**Camera lift for pipe inspection crawlers**

**Who needs it, and why**
- Builders of sewer crawlers buy it finished and bolt it onto their own machines. Their crews must look along the pipe's axis in pipes from 150 mm up.
- 250 a year, at under 900 dollars each to make, tooling included.

**What it must do**
- Raise a 1.5 kg camera with light by at least 160 mm and stop at any height, with the view level within 2°.
- Survive an occasional 100 N push on the camera mount, up or down, at any height.
- Let the camera be changed with one hex key.
- Carry 24 V at 1 A, CAN and video to the camera, and power and CAN to an auxiliary module.
- Work in sewage, IP68, at 1 bar outside.

**Size**
- Folded: at most 340 mm long, 85 mm wide and 40 mm above the deck.
- At most 1.5 kg.

**What it fits** (mm, from the axis of the crawler's lift pinion, 17.5 below the deck)
- Pinion: module 1, 17 teeth, 20°, 12.5 to 20 left of the middle, in an open well. It drives with 125 N at the teeth and locks itself at rest.
- M4 threads in the deck: 42.4 ahead, 17.8 each side; 26.6 behind, 28 each side; 30.6 behind, 17 each side.
- Deck trough: 24 wide, 10 deep, 7 to 74 ahead. The deck ends 154 ahead.
- Adjustable buffer on the crawler's nose: 211 ahead, 39.5 below the deck.
- Six-way electrical socket: 30.1 behind, in the middle.
- Gas port: 18.4 ahead, 25.2 left. The crawler's body is filled through it, from outside the lift.
- Camera: 26 spigot, three lugs within a 37 circle, orientation pin, six contacts.
- Auxiliary module: two M4 screws on a diagonal, 30 apart.

## Design

**What the camera and a push ask of the lift**

The head has to hang just ahead of the crawler's buffer, so the arm is about 204 mm long. The camera then loads the main pivot with 1.5 × 9.81 × 0.204 = 3.0 N m. I estimate 1.3 N m more for the lift itself. A 100 N push adds 20.4 N m. The crawler's drive locks at rest, so that push goes through the teeth at every height off the stops. Holding sizes the gear, and driving sizes the counterbalance.

**Level at every height, under 40 mm**

A telescopic column would need at least four stages, plus their overlaps, to give 160 mm from 40 mm. A single arm with a levelling motor needs a second sealed drive and a sensor, and the crawler offers only one pinion. A parallelogram keeps the head level by geometry alone.

Arm and side links both measure 204.6 mm between pivots. From 3.8° below level the arm swings up 60°, which gives 204.6 × (sin 56.2° + sin 3.8°) = 184 mm.

The low height has a price. The links' rear pivots lie 42 mm ahead of the main pivot and only 8.4 mm below it. Folded, the links therefore pass the arm's pivots at 42.8 × sin 7.5° = 5.6 mm, and small clearances let the head nod. Three features deal with this:
- A ledge in the housing's fork meets a beak on the arm when the lift is folded.
- Eccentric rear bushes, 0.3 mm off centre, pitch the head by 0.3 / 5.6 = 3° each way. They are set until the links press ledge and beak together.
- A pad on the rear cover lies 0.2 mm from the crawler's buffer, 40.4 mm below the front pivot. A downward push at the collar's mouth, 69.5 mm ahead of that pivot, then puts 100 × 69.5 / 40.4 = 172 N on the pad.

Just off the folded pose the pad no longer helps. The same push, with the camera's weight taken at the mouth too, gives (100 + 14.7) × 69.5 / 5.6 = 1,420 N in the links, 0.7 kN each. A 3 × 14 mm link in 316 buckles sideways at about 1.4 kN (π²EI/L²). Its crank sets it up to 11.5 mm off the line of its pivots, which makes 710 × 11.5 / 98 + 710 / 42 = 100 MPa, against a yield of 205 MPa. One link alone would buckle, so how the two share the push has to be worked out before 3 mm sheet is settled.

**Sharing the weight with the pinion**

At a pitch radius of 24 mm the pinion gives 125 × 0.024 = 3.0 N m. The loaded lift needs 4.3 N m, and I allow 1.0 N m for wet pivots. A larger gear could supply 5.3 N m at a radius of 42 mm, but the main pivot, kept over the pinion, would then stand about 33 mm above the deck and the arm's hub would pass the 40 mm limit.

So a stock gas spring lies under the arm, partly in the deck's trough: 145 mm long, 40 mm stroke, 100 N extended. Folded it pushes with about 121 N at 21.9 mm, which is 2.65 N m. That leaves 1.65 N m, or 2.65 N m with friction. A stronger spring would keep the pinion from folding a lift that is driven down without its camera by mistake, which already takes an estimated 2.2 N m before friction. The spring works between 111 and 140 mm, clear of both its ends.

**Teeth that hold the push**

The sector has module 1, 48 teeth on the full circle and 12 gaps. The pinion fixes its face at 7.5 mm. With a spent gas spring the push and the weight make 24.7 N m, or 1,030 N at the teeth. The root sees 1,030 / (7.5 × 0.405) = 339 MPa. Annealed 316 yields at about 205 MPa and would bend. I take 420 stainless, hardened and tempered to 32 HRC, which yields at 650 MPa or more.

The sector's tongue sits 4.9 mm deep in the arm's hub. An M4 set screw presses it onto one flank, so it has no play there. The tongue's flanks and the seat of the sector's bush are ground after hardening.

**Pivots in sewage, with a cable through them**

Arm and head turn on 12 mm stub axles in 316, in bought flanged PPS bushes that hardly swell in water. The tooth load alone puts 1,030 / (12 × 9) = 9.5 MPa on the sector's bush; with the arm's thrust I expect up to 17 MPa, still to be tested. A through axle would block the cable. Stub axles leave 5.4 mm between their tips for a 3.8 mm cable, which there only bends. It runs from the crawler plug through the arm, in a groove under the arm's cover, to a potted feed-through in the housing. The links turn on clamped nickel silver bushes.

**A dry head on a wet arm**

Only the housing and the crawler's gas way are sealed. Base and arm are open below and drain. O-rings close the housing's socket, inserts, feed-through, cap, rear cover and test plug. A junction board inside feeds camera and auxiliary port, each behind its own fuse.

The camera is held by a collar with three flats, which turns 60° to close over the lugs. A captive M6 screw drops into a keyway of the socket sleeve and locks the collar by form.

A spring-loaded valve in the base's left side fills the crawler through a 2.5 mm airway. Its spring holds it shut with 9 N, against 1.3 N from 1 bar of water.

**No dies for 250 a year**

A casting die for the housing, at perhaps 20,000 dollars, would add 80 dollars to each lift of the first year, and the bores would still need milling. So no made piece has a die or mould of its own:
- Base, arm, housing and rear cover are milled from 6061-T6 and anodised. Their inside corners suit 3 to 6 mm cutters.
- Links, brackets and arm cover are cut by laser from 316 sheet. Both eyes of a link are reamed in one jig, which sets their distance.
- Axles, pins, sleeve, collar and valve are turned from 316. Axles, links and their screws are the same on both sides.
- The port cap is milled from acetal.

**Assembly and service**

The cable is threaded through the arm first. Then the housing is fitted out, closed, leak-tested and hung on the arm. The arm goes into the base. Without sector and cover it swings to 75°, where the spring's pins are 147 mm apart, so the 145 mm spring is pinned unloaded. The arm is folded and held by its transit screw, the sector pushed into the hub and the second main axle fitted. Plug, cable and cover follow. The links come last, and their eccentrics are set under a dummy camera. Off the crawler the spring opens the lift, which could nip a finger between sector and base. A tie would hold it only until it is cut, so an M4 × 25 transit screw holds it folded whenever it is off the crawler. It sits in a thread in the base's right side, 22 mm ahead of the main pivot and 6 mm above it, and its tip enters the arm's wall. With the lift upside down, spring and weight load the tip with (2.65 + 1.3) / 0.0228 = 173 N, which bends the screw's core with only about 115 MPa. The model shows the screw beside the lift, with the mounting screws. The two short mounting screws pass the arm's cover only with the lift raised, so the manual says that they go in and out with the drive switched off, and that the four long ones are tight whenever the transit screw is out.

**Check against the brief**

- Pipes from 150 mm: to be tested on the crawler, whose wheels set the deck's height.
- Lift of 160 mm: met, 184 mm.
- Raising 1.5 kg and stopping anywhere: to be tested. The sum is 2.65 of 3.0 N m. With the full 1.0 N m of friction, folding the bare lift takes 3.2 N m and needs a finger's help. No hand should have to reach into a driven linkage, so the manual says that the lift is driven down only with its camera on: the camera's weight gives at least 3.0 × cos 56.2° = 1.7 N m, which leaves 3.2 − 1.7 = 1.5 N m. The spring's scatter and its loss of force in the cold have to be added to the sum, then tested. Near the balance point, tooth backlash allows up to 0.8 mm at the head.
- Level within 2°: to be tested. The geometry is exact, but the joints' play counts most near the folded pose.
- 100 N push: to be tested. The teeth have a margin of 1.9 in bending, but their flanks see about 1,540 MPa and can dent from 1.8 × 650 = 1,170 MPa, so the sector needs a harder temper or surface. The arm's hub around the tongue may be the weakest place, its stress still to be calculated before release, and the link screws depend on their clamped bushes. The crawler's drive must hold 24.7 × 17 / 48 = 8.7 N m at its pinion, whose teeth see 1,030 / (7.5 × 0.303) = 453 MPa; the buyer must be asked about both.
- Camera change: met, one 3 mm key.
- Supply and signals: signals met, the supply missed. Cable and contacts to the camera bear 2 A. The auxiliary branch has a 1 A connector behind a 0.5 A fuse. A 1.25 A fuse guards the camera's branch alone; ahead of both branches it would leave the camera 1.25 − 0.5 = 0.75 A. But the crawler limits the supply to 1 A, which camera and auxiliary module share. For the camera to keep its full 1 A, the crawler must allow 1 + 0.5 = 1.5 A, and its builder has yet to confirm that it can.
- IP68 at 1 bar: to be tested on each housing. The 420 sector stains sooner than 316 and must be hosed after use. The gas spring is still a painted carbon steel one, which would rust; it must become a stainless one.
- Folded size: met, at 304 of 340 mm long, 73 of 85 mm wide over valve and screw heads, and 34 of 40 mm above the deck.
- Mass of 1.5 kg: met by estimate, 1.3 kg from the volumes.
- Crawler, camera and auxiliary interfaces: met. Pinion, mounting holes, plug and airway lie within 0.1 mm of their places, the socket has the 26 mm bore, 37 mm collar, notch and six contacts, and the auxiliary screws are 30.1 mm apart.
- Cost: not costed; pieces and assembly must be priced against the 900 dollars before release. Milling without dies, laser-cut sheet, a stock gas spring and bushes, and like pieces on both sides serve it.

The model below still reckons with the crawler's limit of 1 A, and this too holds up its release, until 1.5 A is confirmed.

design.py (build123d, millimetres) builds the pieces and their assembly, and ends with product, the parts list, where each made piece names the folder of its shop programs. Its other words: bodies: what moves as one, the first standing still; joins: how the copies of a body hold; joints: a tree, each at 0 in the pose drawn; after: joints that move first; holds_by: the pair that keeps a setting, or hand, or load; stops: copies that meet at the end of a range; loops: pins that close a linkage; springs: their two ends; cables: drawn only; order: each copy with the way it comes from, and how far; show: about six seconds of the product at work; stands: false if it is held, hung or bolted down; mounted: what a wall, door or bench holds; beside: lies by the product; part_of: the larger machine; carries: the load of its use; yearly: how many are made in a year; spec: the ratings, loads, sizes and flows of such a product; tools: tool points with their payload. Part 1 of 3:

FILE: design.py
"""Camera lift of a sewer inspection crawler: a sprung parallelogram, which the crawler's pinion raises by a toothed sector."""
from math import acos, atan, atan2, cos, degrees, hypot, radians, sin, sqrt, tan

from build123d import *

# The lift's frame has its origin on the main axle B: X to the rear, Y across, Z up from the crawler's deck.
NEAR, FAR = -1, 1
SIDES = (NEAR, FAR)
PITCH = {2.5: 0.45, 3: 0.5, 4: 0.7, 5: 0.8, 6: 1, 8: 0.75}  # M8 is fine
TAP_DRILL = {2.5: 2.05, 3: 2.5, 4: 3.3, 5: 4.2, 6: 5, 8: 7.2}
CLEARANCE = {2.5: 2.9, 3: 3.4, 4: 4.5}
LEAD = 0.4  # lead-in of bores and shaft ends
PLAY = 0.04  # running clearance, taken off the shaft
SNUG = 0.02  # clearance of fitted shanks, and interference of the made press fits
DOWEL_D, DOWEL_L, DOWEL_PROUD, DOWEL_TIGHT = 2.5, 6, 1.8, 0.02  # locating pins; their holes are reamed under size
CORNER_3, CORNER_5, CORNER_6 = 1.6, 2.6, 3.2  # inside corners left by the 3, 5 and 6 mm cutters
SOCKET_DEEP, SOCKET_PILOT = 2.4, 3.2  # broached hexagons, and the chip room under them
CORD, GROOVE_W, GROOVE_DEEP = 1, 1.3, 0.8  # O-rings on shafts
FACE_CORD, FACE_GROOVE_W, FACE_GROOVE_DEEP = 1.5, 2, 1.15  # O-rings under covers

# Linkage
REACH, DROP = 204.5, 5  # front pivots from rear pivots, along and across arm and links
DROOP = 2.4  # slope of the folded arm
PIVOT_A = (-42, -8.4)
LIFT_RANGE = 60  # from the rest pads to the sector's stop
FORK = 12  # half width of the slots in base and housing
# Folded, the links pass close to the arm's pivots and hold the head only softly. So they press a ledge in the fork onto the knuckle's beak, which leaves
# it no play; eccentric bushes set this under the camera's weight, and take up tolerances and wear. A push from above goes into the rear cover's pad.
LEDGE_REACH, LEDGE_TOP, RELIEF_R, RELIEF_SPARE = 11, 4.6, 10, 3  # ahead of and above pivot C; the knuckle under its beak, and its spare degrees

# Base
BASE_HALF, BASE_FRONT, BASE_BOTTOM, BASE_TOP = 33, -33.7, -14.5, 16.5
BASE_NOSE, BASE_BLEND = 2.4, 4  # foot of the 45 degree nose, and its blend into the top
BASE_FLAT, BASE_EAVE = 19.5, 9.7  # the long chamfers
BASE_CREST, CREST_BLEND, BASE_SLOPE, BASE_SIDE_END = 9.5, 30, 27, 20.3
BASE_REAR, BASE_REAR_HALF = 30, 24
SLOT_REAR = 17.8
MOUTH_HALF, MOUTH_REAR, MOUTH_FLOOR = 15.5, -28.4, -3  # room for the cover's flanges
REST_Z, REST_REAR, WEB_TOP = -1, -20.8, -11  # pads that the folded arm lies on
# The crawler's deck has a trough for gas spring and keel (24 wide, 10 deep, from 13 to 80 ahead of B), and a well for the sector, in which its pinion lies
KEEL_X, KEEL_Y, KEEL_BOTTOM, KEEL_CHAMFER = (-31, -14), (-10.7, 10.7), -23.6, 2.5  # gas spring's fork
EYE_SLOT, NECK_SLOT = 3.3, 6  # half widths
LONG_SCREW_AT, LONG_SCREW_SEAT, MOUNT_BORE = ((21, 28), (25, 17)), 3.5, 8  # crawler face, M4 to ISO 4762
TRANSIT_AT, TRANSIT_TAP = (-22, 6), 8  # x and z of the M4 screw that holds the arm folded off the crawler, and the length of its thread next to the slot
SHORT_SCREW_AT, TOE_X, TOE_Y, TOE_TOP, TOE_R = (-48, 17.8), -52.5, (13, 21.3), -7.5, 3  # a driver passes between cover and link
PLUG_X, PLUG_Y, PLUG_W, PLUG_SEAT, PLUG_LENGTH, PLUG_GAP = 24.5, (-12, 13), 11, 2, 12, 0.2  # flanged crawler plug
PLUG_SCREW_YS = (-8.5, 9.5)  # unequal, so that it fits one way round
ELBOW_W, ELBOW_TOP, ELBOW_Z = 8, -6.5, -10  # the plug's moulded head, and where the cable leaves it
# Pockets of the sector, open below so that they drain and can be hosed out: x range, y range, roof, corner. The front one's roof stops the raised lift.
HUB_ROOF, HUB_WALL, STOP_ROOF, TOOTH_WALL = 10.4, -22, -2, -20.7
SECTOR_POCKETS = [((-18.5, SLOT_REAR), (HUB_WALL, KEEL_Y[0]), HUB_ROOF, CORNER_6), ((4, SLOT_REAR), (HUB_WALL, -5), HUB_ROOF, CORNER_6),
                  ((-26.5, -10), (TOOTH_WALL, KEEL_Y[0]), STOP_ROOF, CORNER_5), ((10, 21.8), (TOOTH_WALL, -11.8), STOP_ROOF, CORNER_5)]

# Axles and their bushes
AXLE_D, AXLE_TIP = 12, 2.7  # the cable passes between the tips
BUSH_OD, BUSH_L, HUB_BUSH_L, BUSH_FLANGE, BUSH_T, BUSH_SEAT = 14, 9, 4, 20, 1, 10.95
HUB_END_PLAY = 0.3  # of arm, sector and their three bushes between the base's cheeks: twice what their widths scatter
FLANGE_T, FLANGE_R, FLANGE_TIP_R, FLANGE_SCREW, JACK_SCREW, FLANGE_GAP = 6, 12.3, 3.45, 14.25, 9.2, 0.1
FLANGE_BORE, FLANGE_BORE_DEEP = 5.9, 3
AXLE_HEAD, AXLE_HEAD_T, AXLE_HEAD_BORE, AXLE_NECK, AXLE_NECK_W = 13.8, 1.5, 14, 9.4, 4  # front axles: the dog screw bears in the neck

# Sector: the crawler's lift pinion (module 1, 17 teeth, 32.5 from B and 10 degrees ahead of plumb) drives it and holds it at any height
MODULE, TEETH, BACKLASH, PRESSURE_ANGLE = 1, 48, 0.09, 20  # the backlash allows for growth in hardening
SECTOR_HRC = 32  # right through, and tempered tough
FIRST_GAP, GAPS = 245, 12  # direction of the first gap when folded
SECTOR_Y, SECTOR_BOSS_R = (12.5, 20), 9.2
KEY_R, KEY_REACH, KEY_FLOOR = 10, 16, 5.6  # tongue of the sector in the arm's hub
KEY_EASE = 0.2  # the slot runs on past the tongue's unground crown, so that only the ground flanks fit
KEY_SCREW_AT, KEY_SCREW_L = (-8.5, -3), 6  # y and z of the M4 set screw that presses the tongue onto the slot's front flank

# Valve through which the crawler's body is filled with gas; z counts outward from the base's near side
VALVE_AT, VALVE_D, VALVE_PLAY, VALVE_RIM, VALVE_CONE, VALVE_COLLAR, VALVE_COLLAR_L = (-24, 3.2), 11.5, 0.2, 0.3, 2.5, 5.2, 0.8
SPANNER_HOLE, SPANNER_R, SPANNER_DEEP, SPANNER_TURN = 2, 4.1, 2.5, 100
VALVE_SHOULDER, VALVE_SPIGOT, VALVE_GROOVE, VALVE_NECK, VALVE_NECK_Z, VALVE_THREAD, VALVE_END = -3.5, 10, -5.8, 7, (-9.1, -6.6), 8, -15
VALVE_MOUTH, VALVE_SEAT, VALVE_CHAMBER, VALVE_CROSS, VALVE_TAP = 3.3, -2, 5.4, 1.5, 7.2
STEM_D = 3
POPPET_D, POPPET_T, POPPET_RING, VALVE_LIFT = 4.8, 1.2, 0.85, 1.5  # the pin's head, its O-ring as squeezed, and its travel
SPRING_WIRE, SPRING_OD, SPRING_COILS, SPRING_FREE = 0.6, 4.8, 10, 19.5  # 9 N shut, against 1.3 N from 1 bar outside
AIRWAY = 2.5  # down to the mounting face, over the O-ring of the crawler's gas port

# Side links and their pivots
LINK_Y, LINK_T, LINK_TOP, LINK_BOTTOM = 26.8, 3, 13.5, -0.5
LINK_REAR_R, LINK_FRONT_R, LINK_CRANK, LINK_KNEE, LINK_BLEND, LINK_INNER_BLEND = 6, 5, 40, -198.5, 8, 4
# Each bush is clamped by its screw or pin, and the link turns on it
PIN_D, LINK_EYE, LINK_BUSH_FLANGE, LINK_END_PLAY = 6, 7.5, 9.5, 0.1
REAR_EYE, REAR_BUSH_Y, REAR_BUSH_FLATS, ECCENTRIC = 8.5, 24.7, 10, 0.3  # turned by its hexagon, the rear bush pitches the folded head 3 degrees each way
BRACKET_Y, BRACKET_R, BRACKET_TOP, BRACKET_CORNER, BRACKET_TAIL, BRACKET_GAP = 30, 6.3, -2.1, -19.7, -5.3, 0.3
BRACKET_SCREWS = [(-29, -6.3), (-13, -11.5)]
BRACKET_DOWEL, DOWEL_PLAY, DOWEL_HOLE = (-31.2, -11.3), 0.05, 2  # takes the link's thrust
PIN_HEAD, PIN_HEAD_T = 9.2, 1.6
PIN_THREAD, PIN_END, PIN_RELIEF, NUT_FLATS, NUT_T = 5, 21.6, (3.8, 1.6), 8, 2.5
SHOULDER_HEAD, SHOULDER_HEAD_T, SHOULDER_ROUND, SHOULDER_KEY = 9.6, 3, 1, 3
SHOULDER_PILOT, SHOULDER_THREAD, SHOULDER_RELIEF = 4, 9, (4.7, 1.6)

# Arm, about axle B with its top level
ARM_HALF, HUB_HALF, ARM_TOP, ARM_BOTTOM, ARM_CHAMFER, ARM_BLEND = 13, 11.5, 17.2, 4.5, 3, 5
KNUCKLE_R, RAMP_TOP, RAMP_FOOT, BELLY_FRONT, BELLY_REAR = 14, -174.1, -182.1, -165, -48
BROW_X, BROW_SLOPE = -202.7, 30  # the flat on the knuckle's front
LIP_HALF = 9.3  # the ramp runs on as a lip, up to the top of the cover
WIDE_X = (-184, -30.5)  # where the arm has its full width
GAS_POCKET_X, GAS_POCKET_HALF, GAS_POCKET_ROOF, EYE_SLOT_X = (-123, -70), 8, 12.4, (-142, -106)
# Way of the cable, its slots and windows open below so that it drains: a slot through each pivot, a window next to it toward the arm's middle, and a groove under the cover
CABLE_D, CABLE_SLOT, CABLE_Y, CABLE_FLOOR = 3.8, 2.6, (4.6, 8.6), 13.3
CABLE_SLOTS = [((-225, -200), -1.5), ((-203, -168), 6.5), ((-177, -156), 10), ((-22, 24), 12)]  # x range and roof
CABLE_WINDOWS, CABLE_SLITS = ((-164, -145), (-29.5, -12)), ((-170, -156), (-22, -3))  # x ranges

# Arm cover
COVER_T, COVER_BEND, COVER_PLAY = 2, 2, 0.15
COVER_X, COVER_BEND_X, TAB_HALF, TAB_CORNER = (-171.7, 0), (-166.5, -41.5), 10.9, 1
COVER_HEEL = -32  # the flange's lower rear corner, which swings through the base's mouth
COVER_FLANGE = [(-183.5, -8), (-183.5, 5), (-180, 6.6), (-171.2, 14.7), (COVER_BEND_X[0], 14.7), (COVER_BEND_X[1], 13.3), (-32.5, 13.3), (WIDE_X[1], 11.5),
                (COVER_HEEL, 0), (-42, 0), (BELLY_REAR, ARM_BOTTOM), (BELLY_FRONT, ARM_BOTTOM), (-177.5, -8)]
TOP_SCREWS, COUNTERSINK = [(-168.3, -7), (-168.3, 7), (-33, 0), (-8.8, -7), (-8.8, 7)], 6.3
SPRING_PIN_AT, SIDE_SCREW_AT = (-132.5, 9.5), (-39.4, 7.7)

# Gas spring 6/15 with eyes; it works from 111 to 140 of its 105 to 145, so its length may stray by 2 and it never reaches an end
GAS_ANCHOR = (-23.9, -17.6)
GAS_L, GAS_STROKE, GAS_ROD, GAS_TUBE, GAS_BODY, GAS_EYE_T, GAS_END = 145, 40, 6, 15, 70, 6, 16
GAS_FORCE = 100  # newtons, extended
GAS_EYE, GAS_NECK = (6.1, 12), (9.6, 10.8)  # hole and outside; shank and collar
ANCHOR_SHOULDER, ANCHOR_NOSE, ANCHOR_THREAD, ANCHOR_RELIEF, ANCHOR_KEY = -4.8, (0.3, 0.7), 4, (3, 1.3), 3  # the pin stops on its shoulder in the near ear

# Camera housing, about the socket's axis in its front face
HOUSING_HALF, LOWER_HALF, HOUSING_TOP, HOUSING_L = 22, 20.5, 36, 30
WAIST_Z, WAIST_R, FOOT_R, FRONT_CHAMFER = 5.3, 5.5, 1.5, 1
STEP_X, STEP_Z, STEP_SLOPE, STEP_CHAMFER = 3.5, 18.7, 30, 0.8
CROWN_X, CROWN_HALF, CROWN_R = 6.2, 19.5, 4  # flat top inside the chamfer
FORK_BOTTOM, FORK_ROOT, FORK_CREST, FORK_END, FORK_HEEL, FORK_CHAMFER = 17.3, 32.8, 53, 58.5, 4, 0.8
HOUSING_D = (5.5, 17)
DOG_Y, DOG_SCREW_L, DOG_D, DOG_L = 16.5, 6, 3.5, 1.5
FEED_Z, FEED_D, FEED_L, FEED_GROOVE = 23.5, 10, 7, -4.6  # the cable's potted feed-through, in the ledge
FEED_FLANGE, FEED_FLANGE_T, FEED_EAR, FEED_SCREW_Y, FEED_GAP = 10.8, 2, 6.4, 8, 0.1
CAVITY_X, CAVITY_HALF, CAVITY_Z, CAVITY_R = 14, 15, (-15, 12.5), 6.2
LID_T, LID_TOP, LID_CHAMFER, LID_SEAM = 3.5, 17, 0.5, 0.3
LID_PILOT, LID_RIM, LID_HOLLOW, LID_SEAL, LID_COUNTERSINK = 1, 1.5, 1.5, 1.9, 5.6
PAD_AT, PAD_SIZE, PAD_T, PAD_R = -15, (20, 6), 1.5, 2  # folded, this pad lies 0.2 ahead of a buffer on the crawler's nose
LID_SCREWS = [(side * y, z) for side in SIDES for y, z in ((17, -17), (18.3, 13.5))]
TEST_AT, TEST_RECESS, TEST_RECESS_DEEP, TEST_SEAL, TEST_HEAD, TEST_RIM, TEST_DOME, TEST_SLOT, TEST_TURN = (9.2, -10.7), 10.6, 2.4, 8.4, 9.8, 1.6, 1.3, 1.2, 30
TEST_THREAD, TEST_RELIEF, TEST_PASSAGE, TEST_PASSAGE_Y = 8.7, (0.8, 2.1), 2.5, -11.5
INSERT_D, INSERT_FLANGE, INSERT_FLAT, INSERT_FLANGE_T, INSERT_TAIL, AUX_L = 12, 14.5, 6.5, 2, 9, 7  # contact inserts
INSERT_NOSE, INSERT_KEY = 3, 5  # the flat on the nose lets the camera mate one way only
CAMERA_GROOVE, AUX_GROOVE = 0, -4.3
AUX_SINK, RING_BORE, RING_GROOVE, RING_GROOVE_W, RING_T, RING_WALL = 1.7, 15, 15.6, 0.6, 0.46, 1.14  # flat wire ring for a 15 bore
CONTACT_R, CONTACTS, CONTACT_PIN, CONTACT_HOLE = 2.3, 6, 0.76, 1.5

# Port cap
CAP_X, CAP_L, CAP_HALF, CAP_T, CAP_BOW, CAP_R, CAP_CHAMFER = 20.7, 26.2, 18.9, 5, 0.8, 4, 1.8
CAP_SCREW, CAP_BORE, CAP_BORE_DEEP = (7.9, 12.8), 8, 1.9  # two M4 on a diagonal, as the auxiliary module has them
CAP_SEAL_R, CAP_ROOM = 8.5, 1.5

# Camera socket, along the socket's axis from the housing's front face
SLEEVE_FRONT, SLEEVE_HEAD, SLEEVE_NECK_X, SLEEVE_D, SLEEVE_SPIGOT, SLEEVE_SEAT, SLEEVE_GROOVE = -17.5, 32, -7.2, 30, 28, 5, 2
SOCKET_BORE, SOCKET_FLOOR, SOCKET_MOUTH, SOCKET_MOUTH_DEEP = 26, -4, 29, 1.5  # takes the camera's spigot
NOTCH_W, NOTCH_DEEP, NOTCH_TURN = 3.2, 3, -54  # for the camera's orientation pin
SLEEVE_SCREW_R, SLEEVE_SCREW_TURNS, SLEEVE_SCREW_BORE, SLEEVE_SCREW_DEEP = 10, (45, 180, 300), 6, 3.2  # unequal, so that it fits one way round
COLLAR_FRONT, COLLAR_REAR, COLLAR_MOUTH, COLLAR_ROOT, COLLAR_RIM, COLLAR_CHAMFER, COLLAR_FLARE = -22, -0.1, 48, 38.4, 1, 0.5, 90
COLLAR_BORE, COLLAR_ROOM, COLLAR_FLAT, COLLAR_LIP, COLLAR_SHOULDER, COLLAR_PLAY = 37, 35, 16.5, 1.7, -7.1, 0.1  # three-lug bayonet
FLUTES, FLUTE_R, FLUTE_CENTRE, FLUTE_X = 12, 6, 25.4, -13.2
COLLAR_TURN, COLLAR_RANGE = 5, 60  # it stands shut, and opens clockwise as seen from the front
STOP_R, STOP_NOTCH_R, STOP_NOTCH_DEEP = 16.6, 18, 2.1
GRUB_X, GRUB_L, GRUB_HEAD, GRUB_HEAD_T, GRUB_RELIEF, GRUB_KEY, GRUB_RECESS, GRUB_RECESS_R = -11.8, 8, 6.8, 0.7, 0.9, 3, 8, 20.8
GRUB_SEAT, GRUB_SEAT_R, GRUB_FREE, GRUB_OUT = 7.2, 14.6, 540, 630  # shut, the screw's foot lies in a keyway of the sleeve; degrees until it is free and out

# Junction board, seen from the rear: across and up
BOARD_T, BOARD_GAP, BOARD_SPACER = 1.6, 0.7, 3
BOARD_SCREWS = [(-7.5, 7.8), (-2.5, -11)]
HARNESS_AT, HARNESS_SIZE, BRANCH_AT, BRANCH_SIZE, MATED_HEIGHT = (9, -5), (4.9, 6.3), (8.5, 5), (4.3, 8.3), 7.3  # both are plugged from the rear
WIRE_D, WIRE_BEND = 0.9, 3.8

LOOSE_SHORT = [(-186.5, -80, 36), (-169.5, -81, 39)]
LOOSE_LONG = [(-152, -82.5, 38), (-132.5, -83, 40), (-113, -84, 40), (-88.5, -86, 39)]
LOOSE_TRANSIT = (-66, -85, 38)


def turned(point, angle):
    """A point of a plane, turned anticlockwise about the origin."""
    a = radians(angle)
    return point[0] * cos(a) - point[1] * sin(a), point[0] * sin(a) + point[1] * cos(a)


def polar(r, angle):
    return turned((r, 0), angle)


def middle(span):
    return (span[0] + span[1]) / 2


PIVOT_C = turned((-REACH, -DROP), DROOP)
HOUSING_C = (HOUSING_D[0] - PIVOT_A[0], HOUSING_D[1] - PIVOT_A[1])
HOUSING_AT = (PIVOT_C[0] - HOUSING_C[0], PIVOT_C[1] - HOUSING_C[1])
GAS_HEAD = turned(SPRING_PIN_AT, DROOP)
GAS_FOLDED = hypot(GAS_ANCHOR[0] - GAS_HEAD[0], GAS_ANCHOR[1] - GAS_HEAD[1])
GAS_SLOPE = degrees(atan2(GAS_HEAD[1] - GAS_ANCHOR[1], GAS_ANCHOR[0] - GAS_HEAD[0]))
ROOF_SLOPE = degrees(atan2(BASE_TOP - BASE_EAVE, BASE_HALF - BASE_FLAT))
FLANGE_Y = BASE_HALF - FLANGE_T
PIN_A = (PIVOT_A[0], PIVOT_A[1] + ECCENTRIC)
STEP = 360 / TEETH
PITCH_R = MODULE * TEETH / 2
BOARD_X = CAVITY_X + BOARD_SPACER
COVER_HALF = ARM_HALF + COVER_PLAY
HUB_SEAT = FORK - HUB_END_PLAY / 2 - BUSH_T
SECTOR_END = -HUB_WALL - HUB_END_PLAY / 2 - BUSH_T
VALVE_TOP = VALVE_RIM + VALVE_CONE + VALVE_COLLAR_L
VALVE_FLOOR = VALVE_NECK_Z[0] - VALVE_TAP - 2 * PITCH[VALVE_THREAD]
SPRING_TOP = VALVE_SEAT - POPPET_RING - POPPET_T
SPRING_FITTED = SPRING_TOP - VALVE_FLOOR
AIRWAY_AT = (VALVE_AT[0], -BASE_HALF - middle(VALVE_NECK_Z))
CAP_SCREWS = [(CAP_X - side * CAP_SCREW[0], side * CAP_SCREW[1]) for side in SIDES]
SLEEVE_SCREWS = [polar(SLEEVE_SCREW_R, turn) for turn in SLEEVE_SCREW_TURNS]
STOP_AT = polar(STOP_R, 270)
STEP_TOP = STEP_Z + STEP_X * tan(radians(STEP_SLOPE))
LEDGE_X = HOUSING_C[0] - LEDGE_REACH
LONG_SCREWS = [(x, side * y) for side in SIDES for x, y in LONG_SCREW_AT]
SHORT_SCREWS = [(SHORT_SCREW_AT[0], side * SHORT_SCREW_AT[1]) for side in SIDES]
# Tapped depths
FLANGE_TAP, BRACKET_TAP, TOP_TAP, SIDE_TAP, LID_TAP, CAP_TAP, SLEEVE_TAP, SHOULDER_TAP, TEST_TAP = 6, 5.8, 7, 6.8, 5.3, 9, 5.2, 14.6, 12.6
DOG_TAP, PLUG_TAP, FEED_TAP, PULLER_TAP = 6, 4.8, 6.8, 6

UP = (Align.CENTER, Align.CENTER, Align.MIN)
DOWN = (Align.CENTER, Align.CENTER, Align.MAX)


def drilled_depth(d, depth):
    """Depth of the core hole under a thread."""
    return depth + 2 * PITCH[d]


def bore(at, along, d, depth, lead=0.0, point=False):
    """A hole from a face, with a lead-in and, if blind and drilled, the drill's point."""
    with Locations(Plane(at, z_dir=along)):
        Cylinder(d / 2, depth, align=UP, mode=Mode.SUBTRACT)
        if lead:
            Cone(d / 2 + lead, d / 2, lead, align=UP, mode=Mode.SUBTRACT)
        if point:
            with Locations((0, 0, depth)):
                Cone(d / 2, 0, d / 2 * tan(radians(20)), align=UP, mode=Mode.SUBTRACT)


def tapped(at, along, d, depth):
    bore(at, along, d, depth)
    bore(at, along, TAP_DRILL[d], drilled_depth(d, depth), point=True)


def pocket(x, y, z, r):
    """An upright pocket between the given limits, with the cutter's corners."""
    with BuildSketch(Plane.XY.offset(z[0])) as outline:
        with Locations((middle(x), middle(y))):
            RectangleRounded(x[1] - x[0], y[1] - y[0], r)
    extrude(outline.sketch, amount=z[1] - z[0], mode=Mode.SUBTRACT)


def outline_of(points, radii=None):
    """A polygon; radii gives the corners that are rounded, by their number."""
    with BuildSketch() as shape:
        with BuildLine():
            Polyline(*points, close=True)
        make_face()
        for k, r in (radii or {}).items():
            fillet(shape.vertices().sort_by_distance(Vector(*points[k]))[0], r)
    return shape.sketch


def lathe_shape(profile):
    """Turns a profile of (radius, z) about Z."""
    revolve(Plane.XZ * outline_of(profile), Axis.Z)


def keyed_round(d, flat):
    """A circle with one flat, toward -Y."""
    with BuildSketch() as shape:
        Circle(d / 2)
        with Locations((0, -flat)):
            Rectangle(d, d, align=(Align.CENTER, Align.MAX), mode=Mode.SUBTRACT)
    return shape.sketch


def hex_socket(top, across, depth):
    with BuildSketch(Plane.XY.offset(top)) as socket:
        RegularPolygon(across / 2, 6, major_radius=False)
    extrude(socket.sketch, amount=-depth, mode=Mode.SUBTRACT)


def on_side(side, x, y, z):
    """A place on the near or far side, with its Z pointing outward and its Y up."""
    return Location(Plane((x, side * y, z), x_dir=(-side, 0, 0), z_dir=(0, side, 0)))


# ---------------------------------------------------------------- Base, sector and fill valve

def flange_outline(gap=0.0):
    """The diamond of the rear axles' flanges."""
    slant = degrees(acos((FLANGE_R - FLANGE_TIP_R) / FLANGE_SCREW))
    big, small = polar(FLANGE_R + gap, slant), polar(FLANGE_TIP_R + gap, slant)
    tip = FLANGE_SCREW + small[0]
    with BuildSketch() as shape:
        with BuildLine():
            for s in SIDES:
                ThreePointArc((-big[0], s * big[1]), (0, s * (FLANGE_R + gap)), (big[0], s * big[1]))
                ThreePointArc((s * tip, small[1]), (s * (FLANGE_SCREW + FLANGE_TIP_R + gap), 0), (s * tip, -small[1]))
                for t in SIDES:
                    Line((s * big[0], t * big[1]), (s * tip, t * small[1]))
        make_face()
    return shape.sketch


def base_side():
    nose_top = BASE_FRONT + BASE_TOP - BASE_NOSE
    rear_top = BASE_TOP - (BASE_REAR - BASE_CREST) * tan(radians(BASE_SLOPE))
    return outline_of([(BASE_FRONT, BASE_BOTTOM), (BASE_REAR, BASE_BOTTOM), (BASE_REAR, rear_top), (BASE_CREST, BASE_TOP), (nose_top, BASE_TOP), (BASE_FRONT, BASE_NOSE)],
                      {3: CREST_BLEND, 4: BASE_BLEND})


def bracket_seat():
    """The recess for a link bracket, open to the front and below."""
    top, corner, run = BRACKET_TOP + BRACKET_GAP, BRACKET_CORNER + BRACKET_GAP, 18
    return outline_of([(BASE_FRONT - 6, top), (corner, top), (corner + run * (BRACKET_TAIL - BRACKET_CORNER) / (BRACKET_TOP - BASE_BOTTOM), top - run), (BASE_FRONT - 6, top - run)], {1: CORNER_5})


def base_plan():
    """From above, with the two toes that take the short mounting screws."""
    half = [(BASE_FRONT, TOE_Y[0]), (TOE_X, TOE_Y[0]), (TOE_X, TOE_Y[1]), (BASE_FRONT, TOE_Y[1]), (BASE_FRONT, BASE_HALF), (BASE_SIDE_END, BASE_HALF), (BASE_REAR, BASE_REAR_HALF)]
    radii = dict(enumerate((CORNER_6, TOE_R, TOE_R, CORNER_6)))
    return outline_of(half + [(x, -y) for x, y in half[::-1]], radii | {2 * len(half) - 1 - k: r for k, r in radii.items()})


def lead_in_prism(plane, half, size, length):
    """Chamfers both edges of a slot that opens toward the plane's Y."""
    extrude(plane * outline_of([(-half, -size), (half, -size), (half + size, 0), (-half - size, 0)]), amount=length, dir=plane.z_dir, mode=Mode.SUBTRACT)


def make_base():
    with BuildPart() as base:
        extrude(Plane.XZ * base_side(), amount=BASE_HALF, both=True)
        section = [(s * y, z) for s in SIDES for y, z in ((BASE_HALF, BASE_BOTTOM), (BASE_HALF, BASE_EAVE), (BASE_FLAT, BASE_TOP))[::-s]]
        extrude(Plane.YZ * outline_of(section), amount=-BASE_FRONT, both=True, mode=Mode.INTERSECT)
        with Locations((TOE_X, 0, BASE_BOTTOM)):
            Box(BASE_FRONT - TOE_X, 2 * BASE_HALF, TOE_TOP - BASE_BOTTOM, align=(Align.MIN, Align.CENTER, Align.MIN))
        extrude(base_plan(), amount=BASE_TOP, both=True, mode=Mode.INTERSECT)
        # Keel for the gas spring
        with Locations((middle(KEEL_X), middle(KEEL_Y), BASE_BOTTOM)):
            Box(KEEL_X[1] - KEEL_X[0], KEEL_Y[1] - KEEL_Y[0], BASE_BOTTOM - KEEL_BOTTOM, align=DOWN)
        chamfer(base.edges().filter_by(Axis.Y).group_by(Axis.Z)[0], KEEL_CHAMFER)
        # Slot for the arm, with its rest pads, and the way of the gas spring
        ahead, above, below = BASE_FRONT - 10, BASE_TOP + 1, KEEL_BOTTOM - 1
        pocket((ahead, SLOT_REAR), (-FORK, FORK), (REST_Z, above), CORNER_6)
        pocket((REST_REAR, SLOT_REAR), (-FORK, FORK), (WEB_TOP, above), CORNER_6)
        pocket((KEEL_X[1], SLOT_REAR), (-FORK, FORK), (below, above), CORNER_6)
        pocket((ahead, MOUTH_REAR), (-MOUTH_HALF, MOUTH_HALF), (MOUTH_FLOOR, above), CORNER_5)
        pocket((ahead, 0), (-NECK_SLOT, NECK_SLOT), (WEB_TOP, above), CORNER_5)
        pocket((ahead, KEEL_X[0]), (-NECK_SLOT, NECK_SLOT), (below, above), CORNER_5)
        pocket((ahead, 0), (-EYE_SLOT, EYE_SLOT), (below, above), CORNER_5)
        lead_in_prism(Plane.YZ.offset(BASE_FRONT).shift_origin((BASE_FRONT, 0, BASE_TOP)), FORK, LEAD, BASE_REAR - BASE_FRONT)
        # Seat of the anchor pin
        seat = (GAS_ANCHOR[0], KEEL_Y[1], GAS_ANCHOR[1])
        bore(seat, (0, -1, 0), PIN_D, KEEL_Y[1] - ANCHOR_SHOULDER)
        bore(seat, (0, -1, 0), ANCHOR_THREAD, KEEL_Y[1] - KEEL_Y[0])
        # Seats of the axles and brackets
        for s in SIDES:
            extrude(on_side(s, 0, FLANGE_Y, 0) * flange_outline(FLANGE_GAP), amount=FLANGE_T, dir=(0, s, 0), mode=Mode.SUBTRACT)
            extrude(Plane.XZ.offset(-s * BRACKET_Y) * bracket_seat(), amount=LINK_T, dir=(0, s, 0), mode=Mode.SUBTRACT)
            bore((0, s * FLANGE_Y, 0), (0, -s, 0), AXLE_D, FLANGE_Y, LEAD)
            for t in SIDES:
                tapped((t * FLANGE_SCREW, s * FLANGE_Y, 0), (0, -s, 0), 3, FLANGE_TAP)
            for x, z in BRACKET_SCREWS:
                tapped((x, s * BRACKET_Y, z), (0, -s, 0), 2.5, BRACKET_TAP)
            bore((BRACKET_DOWEL[0], s * BRACKET_Y, BRACKET_DOWEL[1]), (0, -s, 0), DOWEL_D - DOWEL_TIGHT, DOWEL_L - DOWEL_PROUD + 1, point=True)
        # Transit screw, from the far side: clear outside, threaded inside
        transit = (TRANSIT_AT[0], BASE_HALF, TRANSIT_AT[1])
        bore(transit, (0, -1, 0), CLEARANCE[4], BASE_HALF - FORK - TRANSIT_TAP)
        bore(transit, (0, -1, 0), 4, BASE_HALF)
        # Room for the sector, and the way to the set screw of its tongue
        for x, y, roof, corner in SECTOR_POCKETS:
            pocket(x, y, (BASE_BOTTOM, roof), corner)
        bore((BASE_REAR, *KEY_SCREW_AT), (-1, 0, 0), CLEARANCE[4], BASE_REAR - KEY_R)
        # Port of the fill valve, and the airway down to the crawler
        port = lambda z: (VALVE_AT[0], -BASE_HALF - z, VALVE_AT[1])
        bore(port(0), (0, 1, 0), VALVE_D, -VALVE_SHOULDER)
        bore(port(VALVE_SHOULDER), (0, 1, 0), VALVE_SPIGOT, VALVE_SHOULDER - VALVE_NECK_Z[0], LEAD / 2)
        bore(port(VALVE_NECK_Z[0]), (0, 1, 0), VALVE_THREAD, VALVE_TAP)
        bore(port(0), (0, 1, 0), TAP_DRILL[VALVE_THREAD], -VALVE_FLOOR)
        bore((*AIRWAY_AT, BASE_BOTTOM), (0, 0, 1), AIRWAY, VALVE_AT[1] - BASE_BOTTOM)
        # Crawler plug and mounting holes
        across = (SLOT_REAR - CORNER_5, BASE_REAR + 2 * CORNER_5)
        pocket(across, (PLUG_Y[0] - PLUG_GAP, PLUG_Y[1] + PLUG_GAP), (BASE_BOTTOM, BASE_BOTTOM + PLUG_SEAT), CORNER_5)
        pocket(across, (-ELBOW_W / 2 - PLUG_GAP, ELBOW_W / 2 + PLUG_GAP), (BASE_BOTTOM, ELBOW_TOP + PLUG_GAP), CORNER_5)
        for y in PLUG_SCREW_YS:
            tapped((PLUG_X, y, BASE_BOTTOM + PLUG_SEAT), (0, 0, 1), 2.5, PLUG_TAP)
        for x, y in LONG_SCREWS:
            bore((x, y, LONG_SCREW_SEAT), (0, 0, 1), MOUNT_BORE, BASE_TOP)
        for x, y in LONG_SCREWS + SHORT_SCREWS:
            bore((x, y, BASE_BOTTOM), (0, 0, 1), CLEARANCE[4], BASE_TOP - BASE_BOTTOM)
    return base.part


def journal():
    """Tip of a stub axle; z counts from the lift's middle plane."""
    r = (AXLE_D - PLAY) / 2
    return [(0, AXLE_TIP), (r - LEAD, AXLE_TIP), (r, AXLE_TIP + LEAD)]


def make_rear_axle():
    with BuildPart() as axle:
        lathe_shape(journal() + [(journal()[-1][0], FLANGE_Y), (0, FLANGE_Y)])
        extrude(Plane.XY.offset(FLANGE_Y) * flange_outline(), amount=FLANGE_T, dir=(0, 0, 1))
        # The base's chamfer runs on across the flange
        split(bisect_by=Plane((0, BASE_EAVE, BASE_HALF), z_dir=(0, cos(radians(ROOF_SLOPE)), sin(radians(ROOF_SLOPE)))), keep=Keep.BOTTOM)
        for s in SIDES:
            bore((s * FLANGE_SCREW, 0, BASE_HALF), (0, 0, -1), FLANGE_BORE, FLANGE_BORE_DEEP)
            bore((s * FLANGE_SCREW, 0, BASE_HALF), (0, 0, -1), CLEARANCE[3], FLANGE_T)
            bore((s * JACK_SCREW, 0, BASE_HALF), (0, 0, -1), 3, FLANGE_T)
    return axle.part


def key_outline(r):
    """The tongue of the sector: round above, straight below."""
    with BuildSketch() as shape:
        Circle(r)
        Rectangle(2 * r, 2 * KEY_REACH, align=(Align.CENTER, Align.MAX))
    return shape.sketch


def tongue_slot():
    """The tongue's slot in the arm's hub, upright when the lift is folded."""
    return Rot(0, 0, -DROOP) * Pos(0, KEY_EASE) * key_outline(KEY_R + PLAY / 2)


def tongue_outline():
    with BuildSketch() as tongue:
        add(key_outline(KEY_R))
        Circle(KEY_REACH, mode=Mode.INTERSECT)
    return tongue.sketch


def tooth_gap():
    """One gap of the involute teeth, about +X."""
    base_r, root_r = PITCH_R * cos(radians(PRESSURE_ANGLE)), PITCH_R - 1.25 * MODULE
    involute = lambda r: degrees(tan(acos(base_r / r)) - acos(base_r / r))
    half = STEP / 4 + degrees(BACKLASH / 2 / PITCH_R) - involute(PITCH_R)
    flank = [polar(r, half + involute(r)) for r in (root_r + 0.5 * MODULE * k for k in range(6))]
    with BuildSketch() as gap:
        with BuildLine():
            for s in SIDES:
                Spline(*[(x, s * y) for x, y in flank])
            for x, y in (flank[0], flank[-1]):
                Line((x, -y), (x, y))
        make_face()
    return gap.sketch


def sector_blank():
    """The tongue's outline with the toothed fan; raised, the fan's leading edge lies on the roof of its pocket."""
    tip_r, last = PITCH_R + MODULE, FIRST_GAP + (GAPS - 1) * STEP
    heel, toe = (turned((-sqrt(r ** 2 - STOP_ROOF ** 2), STOP_ROOF), LIFT_RANGE) for r in (KEY_REACH, tip_r))
    corner = (-KEY_R, -sqrt(KEY_REACH ** 2 - KEY_R ** 2))
    with BuildSketch() as blank:
        with BuildLine():
            rim = ThreePointArc(toe, polar(tip_r, 270), polar(tip_r, last))
            hub = ThreePointArc(polar(KEY_R, last + degrees(acos(KEY_R / tip_r))), (0, KEY_R), (-KEY_R, 0))
            Line(rim @ 1, hub @ 0)
            Line(hub @ 1, corner)
            RadiusArc(corner, heel, -KEY_REACH)
            Line(heel, toe)
        make_face()
        fillet(blank.vertices().sort_by_distance(Vector(*heel))[0], CORNER_3)
    return blank.sketch


def make_sector():
    key_end = KEY_FLOOR + BUSH_T
    with BuildPart() as sector:
        with BuildSketch(Plane.XY.offset(SECTOR_Y[0])):
            add(sector_blank())
            with PolarLocations(0, GAPS, FIRST_GAP, GAPS * STEP):
                add(tooth_gap(), mode=Mode.SUBTRACT)
        extrude(amount=SECTOR_Y[1] - SECTOR_Y[0], dir=(0, 0, 1))
        extrude(Plane.XY.offset(key_end) * tongue_outline(), amount=SECTOR_Y[0] - key_end, dir=(0, 0, 1))
        with Locations((0, 0, SECTOR_Y[1])):
            Cylinder(SECTOR_BOSS_R, SECTOR_END - SECTOR_Y[1], align=UP)
        bore((0, 0, SECTOR_END), (0, 0, -1), BUSH_OD, SECTOR_END, LEAD)
    return sector.part


def anchor_profile():
    """From the thread, over the tapered nose that picks up the gas spring's eye, to the end with the socket; z counts toward the far side."""
    r, major, relief, run_out = (PIN_D - PLAY) / 2, ANCHOR_THREAD / 2, ANCHOR_RELIEF[0] / 2, ANCHOR_SHOULDER - ANCHOR_RELIEF[1]
    return [(0, KEEL_Y[0]), (major - 0.5, KEEL_Y[0]), (major, KEEL_Y[0] + 0.5), (major, run_out), (relief, run_out), (relief, ANCHOR_SHOULDER),
            (r - ANCHOR_NOSE[0], ANCHOR_SHOULDER), (r, ANCHOR_SHOULDER + ANCHOR_NOSE[1]), (r, KEEL_Y[1] - LEAD), (r - LEAD, KEEL_Y[1]), (0, KEEL_Y[1])]


def make_anchor_pin():
    with BuildPart() as pin:
        lathe_shape(anchor_profile())
        hex_socket(KEEL_Y[1], ANCHOR_KEY, SOCKET_DEEP)
        bore((0, 0, KEEL_Y[1]), (0, 0, -1), ANCHOR_KEY + 0.1, SOCKET_PILOT, point=True)
    return pin.part


def valve_profile():
    """From the thread, over the neck where the gas leaves and the O-ring's groove, to the cone and its collar."""
    major, neck, spigot, root = VALVE_THREAD / 2, VALVE_NECK / 2, (VALVE_SPIGOT - PLAY) / 2, VALVE_SPIGOT / 2 - GROOVE_DEEP
    head, collar, (inner, outer) = (VALVE_D - VALVE_PLAY) / 2, VALVE_COLLAR / 2, VALVE_NECK_Z
    return [(0, VALVE_END), (major - 0.5, VALVE_END), (major, VALVE_END + 0.5), (major, inner), (neck, inner), (neck, outer), (spigot - 0.2, outer), (spigot, outer + 0.2),
            (spigot, VALVE_GROOVE), (root, VALVE_GROOVE), (root, VALVE_GROOVE + GROOVE_W), (spigot, VALVE_GROOVE + GROOVE_W), (spigot, VALVE_SHOULDER),
            (head, VALVE_SHOULDER), (head, VALVE_RIM), (collar, VALVE_RIM + VALVE_CONE), (collar, VALVE_TOP), (0, VALVE_TOP)]

def make_valve_body():
    with BuildPart() as body:
        lathe_shape(valve_profile())
        bore((0, 0, VALVE_TOP), (0, 0, -1), VALVE_MOUTH, VALVE_TOP - VALVE_END)
        bore((0, 0, VALVE_END), (0, 0, 1), VALVE_CHAMBER, VALVE_SEAT - VALVE_END)
        bore((0, VALVE_NECK / 2, middle(VALVE_NECK_Z)), (0, -1, 0), VALVE_CROSS, VALVE_NECK)
        bore((*polar(SPANNER_R, SPANNER_TURN), VALVE_RIM + VALVE_CONE / 2 - SPANNER_DEEP), (0, 0, 1), SPANNER_HOLE, 2 * VALVE_TOP)
    return body.part


def valve_pin_profile():
    """From the tail, which guides the spring and stops the pressed pin, to the foot of the round tip."""
    r, head, tail, face = STEM_D / 2, POPPET_D / 2, VALVE_FLOOR + VALVE_LIFT, SPRING_TOP + POPPET_T
    return [(0, tail), (r - LEAD, tail), (r, tail + LEAD), (r, SPRING_TOP), (head, SPRING_TOP), (head, face), (r, face), (r, VALVE_TOP)]


def make_valve_pin():
    with BuildPart() as pin:
        with BuildSketch(Plane.XZ):
            with BuildLine():
                body = Polyline((0, VALVE_TOP + STEM_D / 2), *valve_pin_profile())
                TangentArc(body @ 0, body @ 1, tangent=(1, 0))
            make_face()
        revolve(axis=Axis.Z)
    return pin.part


def make_valve_spring():
    with BuildPart() as spring:
        Cylinder(SPRING_OD / 2, SPRING_FITTED, align=UP)
        Cylinder(SPRING_OD / 2 - SPRING_WIRE, SPRING_FITTED, align=UP, mode=Mode.SUBTRACT)
    return spring.part


# ---------------------------------------------------------------- Side links

def link_outline():
    def crank(x, z, r, slant, level):
        """Where a slanted edge leaves an eye, and where it meets a level edge."""
        touch = (x + r * cos(radians(slant)), z + r * sin(radians(slant)))
        return touch, (touch[0] - (level - touch[1]) * tan(radians(slant)), level)

    rear_top, hump = crank(0, 0, LINK_REAR_R, 90 - LINK_CRANK, LINK_TOP)
    rear_low, heel = crank(0, 0, LINK_REAR_R, 270 - LINK_CRANK, LINK_BOTTOM)
    front_low, throat = crank(-REACH, -DROP, LINK_FRONT_R, 270 + LINK_CRANK, LINK_BOTTOM)
    nose = -REACH - LINK_FRONT_R
    brow = (nose, LINK_TOP - (LINK_KNEE - nose) / tan(radians(LINK_CRANK)))
    with BuildSketch() as link:
        add(outline_of([rear_top, hump, (LINK_KNEE, LINK_TOP), brow, (nose, -DROP), front_low, throat, heel, rear_low],
                       {1: LINK_BLEND, 2: LINK_BLEND, 3: LINK_BLEND, 6: LINK_INNER_BLEND, 7: LINK_INNER_BLEND}))
        Circle(LINK_REAR_R)
        with Locations((-REACH, -DROP)):
            Circle(LINK_FRONT_R)
    return link.sketch


def make_side_link():
    with BuildPart() as link:
        extrude(link_outline(), amount=LINK_T, dir=(0, 0, 1))
        bore((0, 0, 0), (0, 0, 1), REAR_EYE, LINK_T)
        bore((-REACH, -DROP, 0), (0, 0, 1), LINK_EYE, LINK_T)
    return link.part


def bracket_outline(side):
    nose = PIVOT_A[0] - BRACKET_R
    with BuildSketch() as bracket:
        add(outline_of([(nose, BASE_BOTTOM), (BRACKET_TAIL, BASE_BOTTOM), (BRACKET_CORNER, BRACKET_TOP), (nose, BRACKET_TOP)], {0: 1, 1: 0.5, 2: 1.5, 3: BRACKET_R}))
        if side == NEAR:
            with Locations(VALVE_AT):
                Circle(VALVE_D / 2 + BRACKET_GAP, mode=Mode.SUBTRACT)
    return bracket.sketch


def link_bracket(side):
    """Left and right differ by the face that has the blind hole for the locating pin."""
    with BuildPart() as bracket:
        extrude(bracket_outline(side), amount=LINK_T, dir=(0, 0, 1))
        bore((*PIN_A, 0), (0, 0, 1), PIN_D, LINK_T)
        for x, y in BRACKET_SCREWS:
            bore((x, y, 0), (0, 0, 1), CLEARANCE[2.5], LINK_T)
        bore((*BRACKET_DOWEL, 0 if side == NEAR else LINK_T), (0, 0, -side), DOWEL_D + DOWEL_PLAY, DOWEL_HOLE)
    return bracket.part


def make_near_bracket():
    return link_bracket(NEAR)


def make_far_bracket():
    return link_bracket(FAR)


def bush_profile(inner, eye, across):
    """Flange and journal of a link's bush, from its inner face."""
    flange, r, shoulder = across / 2, (eye - PLAY) / 2, LINK_Y - LINK_END_PLAY
    return [(0, inner), (flange, inner), (flange, shoulder), (r, shoulder), (r, BRACKET_Y - 0.1), (r - 0.1, BRACKET_Y), (0, BRACKET_Y)]


def make_link_bush():
    with BuildPart() as bush:
        lathe_shape(bush_profile(HOUSING_HALF, LINK_EYE, LINK_BUSH_FLANGE))
        bore((0, 0, HOUSING_HALF), (0, 0, 1), PIN_D, BRACKET_Y - HOUSING_HALF, LEAD / 2)
    return bush.part


def rear_bush_hexagon():
    with BuildSketch() as hexagon:
        RegularPolygon(REAR_BUSH_FLATS / 2, 6, major_radius=False)
    return hexagon.sketch


def make_rear_bush():
    with BuildPart() as bush:
        lathe_shape(bush_profile(REAR_BUSH_Y, REAR_EYE, 2 * REAR_BUSH_FLATS))
        extrude(rear_bush_hexagon(), amount=BRACKET_Y, mode=Mode.INTERSECT)
        bore((0, ECCENTRIC, REAR_BUSH_Y), (0, 0, 1), PIN_D, BRACKET_Y - REAR_BUSH_Y, LEAD / 2)
    return bush.part


def link_pin_profile():
    major, relief, fitted, seat = PIN_THREAD / 2, PIN_RELIEF[0] / 2, (PIN_D - SNUG) / 2, (PIN_D + SNUG) / 2
    head, top, shoulder = PIN_HEAD / 2, BASE_HALF + PIN_HEAD_T, REAR_BUSH_Y + PIN_RELIEF[1]
    return [(0, PIN_END), (major - 0.5, PIN_END), (major, PIN_END + 0.5), (major, REAR_BUSH_Y), (relief, REAR_BUSH_Y), (relief, shoulder), (fitted - 0.2, shoulder), (fitted, shoulder + 0.2),
            (fitted, BRACKET_Y), (seat, BRACKET_Y + 0.3), (seat, BASE_HALF), (head, BASE_HALF), (head, top - 0.3), (head - 0.3, top), (0, top)]


def make_link_pin():
    with BuildPart() as pin:
        lathe_shape(link_pin_profile())
    return pin.part


def link_screw_profile():
    """The fitted shank runs on through the bush into the housing, so that the thread's relief carries no bending."""
    shoulder, major, fitted, relief, head = HOUSING_HALF - SHOULDER_PILOT, PIN_D / 2, (PIN_D - SNUG) / 2, SHOULDER_RELIEF[0] / 2, SHOULDER_HEAD / 2
    tip, run_out, top = shoulder - SHOULDER_THREAD, shoulder - SHOULDER_RELIEF[1], BRACKET_Y + SHOULDER_HEAD_T
    return [(0, tip), (major - 0.6, tip), (fitted, tip + 0.6), (fitted, run_out), (relief, run_out), (relief, shoulder), (fitted, shoulder), (fitted, BRACKET_Y), (head, BRACKET_Y),
            (head, top), (0, top)]


def make_link_screw():
    top = BRACKET_Y + SHOULDER_HEAD_T
    with BuildPart() as screw:
        lathe_shape(link_screw_profile())
        fillet(screw.faces().sort_by(Axis.Z)[-1].edges(), SHOULDER_ROUND)
        hex_socket(top, SHOULDER_KEY, SOCKET_DEEP)
        bore((0, 0, top), (0, 0, -1), SHOULDER_KEY + 0.1, SOCKET_PILOT, point=True)
    return screw.part


# ---------------------------------------------------------------- Arm

def arm_outline():
    knuckle_top, knuckle_bottom = KNUCKLE_R - DROP, -KNUCKLE_R - DROP
    rest = [turned((x, REST_Z), -DROOP) for x in (BELLY_REAR + 5, -sqrt(ARM_TOP ** 2 - REST_Z ** 2))]
    keel = (BELLY_FRONT - ARM_BOTTOM + knuckle_bottom, knuckle_bottom)
    flat = turned((BROW_X + REACH, KNUCKLE_R), -BROW_SLOPE)[1]
    x, z = polar(KNUCKLE_R, 90 + BROW_SLOPE + degrees(acos(flat / KNUCKLE_R)))
    brow, beak = (BROW_X, knuckle_top), (x - REACH, z - DROP)
    with BuildSketch() as arm:
        with BuildLine():
            Polyline((0, ARM_TOP), (RAMP_TOP, ARM_TOP), (RAMP_FOOT, knuckle_top), brow, beak)
            ThreePointArc(beak, (-REACH - KNUCKLE_R, -DROP), (-REACH, knuckle_bottom))
            Polyline((-REACH, knuckle_bottom), keel, (BELLY_FRONT, ARM_BOTTOM), (BELLY_REAR, ARM_BOTTOM), *rest)
            ThreePointArc(rest[1], (0, -ARM_TOP), (0, ARM_TOP))
        make_face()
        for corner in ((RAMP_FOOT, knuckle_top), brow, beak, keel, (BELLY_FRONT, ARM_BOTTOM), (BELLY_REAR, ARM_BOTTOM), rest[0]):
            fillet(arm.vertices().sort_by_distance(Vector(*corner))[0], ARM_BLEND + 0.2)
        fillet(arm.vertices().sort_by_distance(Vector(*rest[1]))[0], CORNER_6)
    return arm.sketch


def lip_outline():
    seam, top = COVER_X[0] - COVER_PLAY, ARM_TOP + COVER_T
    crest = RAMP_TOP + COVER_T * (RAMP_TOP - RAMP_FOOT) / (ARM_TOP - KNUCKLE_R + DROP)
    return outline_of([(RAMP_TOP, ARM_TOP), (seam, ARM_TOP), (seam, top), (crest, top)])


def knuckle_relief():
    """What the knuckle gives up to the housing's ledge as the lift rises; its upper flank is the beak."""
    start, end, far = 180 - DROOP, 180 - DROOP + LIFT_RANGE + RELIEF_SPARE, 2 * KNUCKLE_R
    with BuildSketch() as relief:
        with BuildLine():
            rim = CenterArc((0, 0), RELIEF_R, start, end - start)
            Polyline(rim @ 1, turned((RELIEF_R, KNUCKLE_R), end), turned((far, KNUCKLE_R), end), turned((far, -LEDGE_TOP), start), turned((RELIEF_R, -LEDGE_TOP), start), rim @ 0)
        make_face()
    return Pos(-REACH, -DROP) * relief.sketch


def key_screw_hole():
    """Where the set screw's hole enters the hub, and its direction, square to the tongue's flank."""
    y, z = KEY_SCREW_AT
    mouth, inward = turned((sqrt(ARM_TOP ** 2 - z ** 2), z), -DROOP), turned((-1, 0), -DROOP)
    return Vector(mouth[0], y, mouth[1]), Vector(inward[0], 0, inward[1])


def make_arm():
    with BuildPart() as arm:
        extrude(Plane.XZ * arm_outline(), amount=ARM_HALF, both=True)
        chamfer([edge for side in arm.faces().filter_by(Axis.Y) for edge in side.edges()], ARM_CHAMFER)
        # Knuckle and hub are narrower, to enter their forks; the knuckle's step runs out at 45 degrees
        ahead, behind = -REACH - 2 * KNUCKLE_R, 2 * ARM_TOP
        half = [(ahead, HUB_HALF), (WIDE_X[0] - ARM_HALF + HUB_HALF, HUB_HALF), (WIDE_X[0] + 1, ARM_HALF + 1), (WIDE_X[1], ARM_HALF + 1), (WIDE_X[1], HUB_HALF), (behind, HUB_HALF)]
        extrude(outline_of(half + [(x, -y) for x, y in half[::-1]]), amount=behind, both=True, mode=Mode.INTERSECT)
        extrude(Plane.XZ * lip_outline(), amount=LIP_HALF, both=True)
        extrude(Plane.XZ * knuckle_relief(), amount=ARM_HALF, both=True, mode=Mode.SUBTRACT)
        # Bush seats, and the slot for the sector's tongue
        extrude(Plane.XZ.offset(KEY_FLOOR) * tongue_slot(), amount=ARM_HALF, dir=(0, -1, 0), mode=Mode.SUBTRACT)
        for x, z, s, seat in ((0, 0, NEAR, KEY_FLOOR), (0, 0, FAR, HUB_SEAT), (-REACH, -DROP, NEAR, BUSH_SEAT), (-REACH, -DROP, FAR, BUSH_SEAT)):
            bore((x, s * seat, z), (0, -s, 0), BUSH_OD, seat, LEAD)
            if seat != KEY_FLOOR:
                bore((x, s * seat, z), (0, s, 0), BUSH_FLANGE + 0.4, ARM_HALF)
        mouth, inward = key_screw_hole()
        bore(mouth - inward, inward, 4, KEY_R)
        # Hole for the transit screw's tip, through the wall of the cable's window and well below the cable
        x, z = turned(TRANSIT_AT, -DROOP)
        bore((x, ARM_HALF, z), (0, -1, 0), CLEARANCE[4], ARM_HALF - CABLE_Y[0])
        # Gas spring
        pocket(GAS_POCKET_X, (-GAS_POCKET_HALF, GAS_POCKET_HALF), (0, GAS_POCKET_ROOF), CORNER_6)
        pocket(EYE_SLOT_X, (-EYE_SLOT, EYE_SLOT), (0, ARM_TOP), CORNER_6)
        bore((SPRING_PIN_AT[0], -ARM_HALF, SPRING_PIN_AT[1]), (0, 1, 0), PIN_D, 2 * ARM_HALF)
        # Way of the cable
        slot, below = (-CABLE_SLOT, CABLE_SLOT), -2 * KNUCKLE_R
        for x, roof in CABLE_SLOTS:
            pocket(x, slot, (below, roof), CORNER_5 - 0.05)
        for window, slit in zip(CABLE_WINDOWS, CABLE_SLITS):
            pocket(window, (-CABLE_SLOT, CABLE_Y[1]), (below, ARM_TOP), CORNER_5)
            pocket(slit, slot, (0, ARM_TOP), CORNER_5 - 0.05)
        pocket([middle(x) for x in CABLE_WINDOWS], CABLE_Y, (CABLE_FLOOR, ARM_TOP), CORNER_3)
        # Cover screws
        for x, y in TOP_SCREWS:
            tapped((x, y, ARM_TOP), (0, 0, -1), 3, TOP_TAP)
        for s in SIDES:
            tapped((SIDE_SCREW_AT[0], s * ARM_HALF, SIDE_SCREW_AT[1]), (0, -s, 0), 2.5, SIDE_TAP)
    return arm.part


def make_arm_cover():
    top, outside, bend = ARM_TOP + COVER_T, COVER_HALF + COVER_T, COVER_BEND + COVER_T
    with BuildPart() as cover:
        with BuildSketch(Plane.YZ.offset(COVER_BEND_X[0])):
            with Locations((0, top)):
                RectangleRounded(2 * outside, 40, bend, align=(Align.CENTER, Align.MAX))
            with Locations((0, ARM_TOP)):
                RectangleRounded(2 * COVER_HALF, 40, COVER_BEND, align=(Align.CENTER, Align.MAX), mode=Mode.SUBTRACT)
            with Locations((0, ARM_BOTTOM)):
                Rectangle(40, 40, align=(Align.CENTER, Align.MAX), mode=Mode.SUBTRACT)
        extrude(amount=COVER_BEND_X[1] - COVER_BEND_X[0])
        with BuildSketch(Plane.XY.offset(ARM_TOP)):
            with Locations((middle(COVER_X), 0)):
                RectangleRounded(COVER_X[1] - COVER_X[0], 2 * TAB_HALF, TAB_CORNER)
        extrude(amount=COVER_T)
        for s in SIDES:
            extrude(Plane.XZ.offset(-s * COVER_HALF) * outline_of(COVER_FLANGE), amount=COVER_T, dir=(0, s, 0))
        for x, z in (SPRING_PIN_AT, SIDE_SCREW_AT):
            bore((x, -outside, z), (0, 1, 0), CLEARANCE[2.5], 2 * outside)
        for x, y in TOP_SCREWS:
            bore((x, y, top), (0, 0, -1), CLEARANCE[3], COVER_T, (COUNTERSINK - CLEARANCE[3]) / 2)
    return cover.part


def make_spring_pin():
    with BuildPart() as pin:
        Cylinder((PIN_D - PLAY) / 2, 2 * COVER_HALF)
        chamfer(pin.edges().filter_by(GeomType.CIRCLE), LEAD)
        for s in SIDES:
            tapped((0, 0, s * COVER_HALF), (0, 0, -s), 2.5, SIDE_TAP)
    return pin.part


def front_axle_profile():
    r, neck, head, seat = journal()[-1][0], AXLE_NECK / 2, AXLE_HEAD / 2, HOUSING_HALF - AXLE_HEAD_T
    inner, outer = (DOG_Y + s * AXLE_NECK_W / 2 for s in SIDES)
    return journal() + [(r, inner), (neck, inner), (neck, outer), (r, outer), (r, seat), (head, seat), (head, HOUSING_HALF - 0.3), (head - 0.3, HOUSING_HALF), (0, HOUSING_HALF)]


def make_front_axle():
    """It stops on its head, sits any way round, and is drawn out by an M4 screw."""
    with BuildPart() as axle:
        lathe_shape(front_axle_profile())
        tapped((0, 0, HOUSING_HALF), (0, 0, -1), 4, PULLER_TAP)
    return axle.part


# ---------------------------------------------------------------- Camera housing

def housing_front(top):
    """Housing and rear cover as seen along the socket: narrower below the waist."""
    waist = WAIST_Z - sqrt(WAIST_R ** 2 - (WAIST_R - HOUSING_HALF + LOWER_HALF) ** 2)
    with BuildSketch() as front:
        with BuildLine():
            Polyline((0, -LOWER_HALF), (LOWER_HALF, -LOWER_HALF), (LOWER_HALF, waist))
            RadiusArc((LOWER_HALF, waist), (HOUSING_HALF, WAIST_Z), WAIST_R)
            Polyline((HOUSING_HALF, WAIST_Z), (HOUSING_HALF, top), (0, top))
            mirror(about=Plane.YZ)
        make_face()
        fillet([v for v in front.vertices().group_by(Axis.Y)[0] if abs(v.X) > 1], FOOT_R)
    return front.sketch


def housing_side():
    return outline_of([(0, -LOWER_HALF), (HOUSING_L, -LOWER_HALF), (HOUSING_L, FORK_BOTTOM), (FORK_END - FORK_HEEL, FORK_BOTTOM), (FORK_END, FORK_BOTTOM + FORK_HEEL),
                       (FORK_END, HOUSING_TOP - FORK_END + FORK_CREST), (FORK_CREST, HOUSING_TOP), (STEP_X, HOUSING_TOP), (STEP_X, STEP_TOP), (0, STEP_Z)])


def cavity_outline(grow=0.0):
    with BuildSketch() as cavity:
        with Locations((0, middle(CAVITY_Z))):
            RectangleRounded(2 * (CAVITY_HALF + grow), CAVITY_Z[1] - CAVITY_Z[0] + 2 * grow, CAVITY_R + grow)
    return cavity.sketch
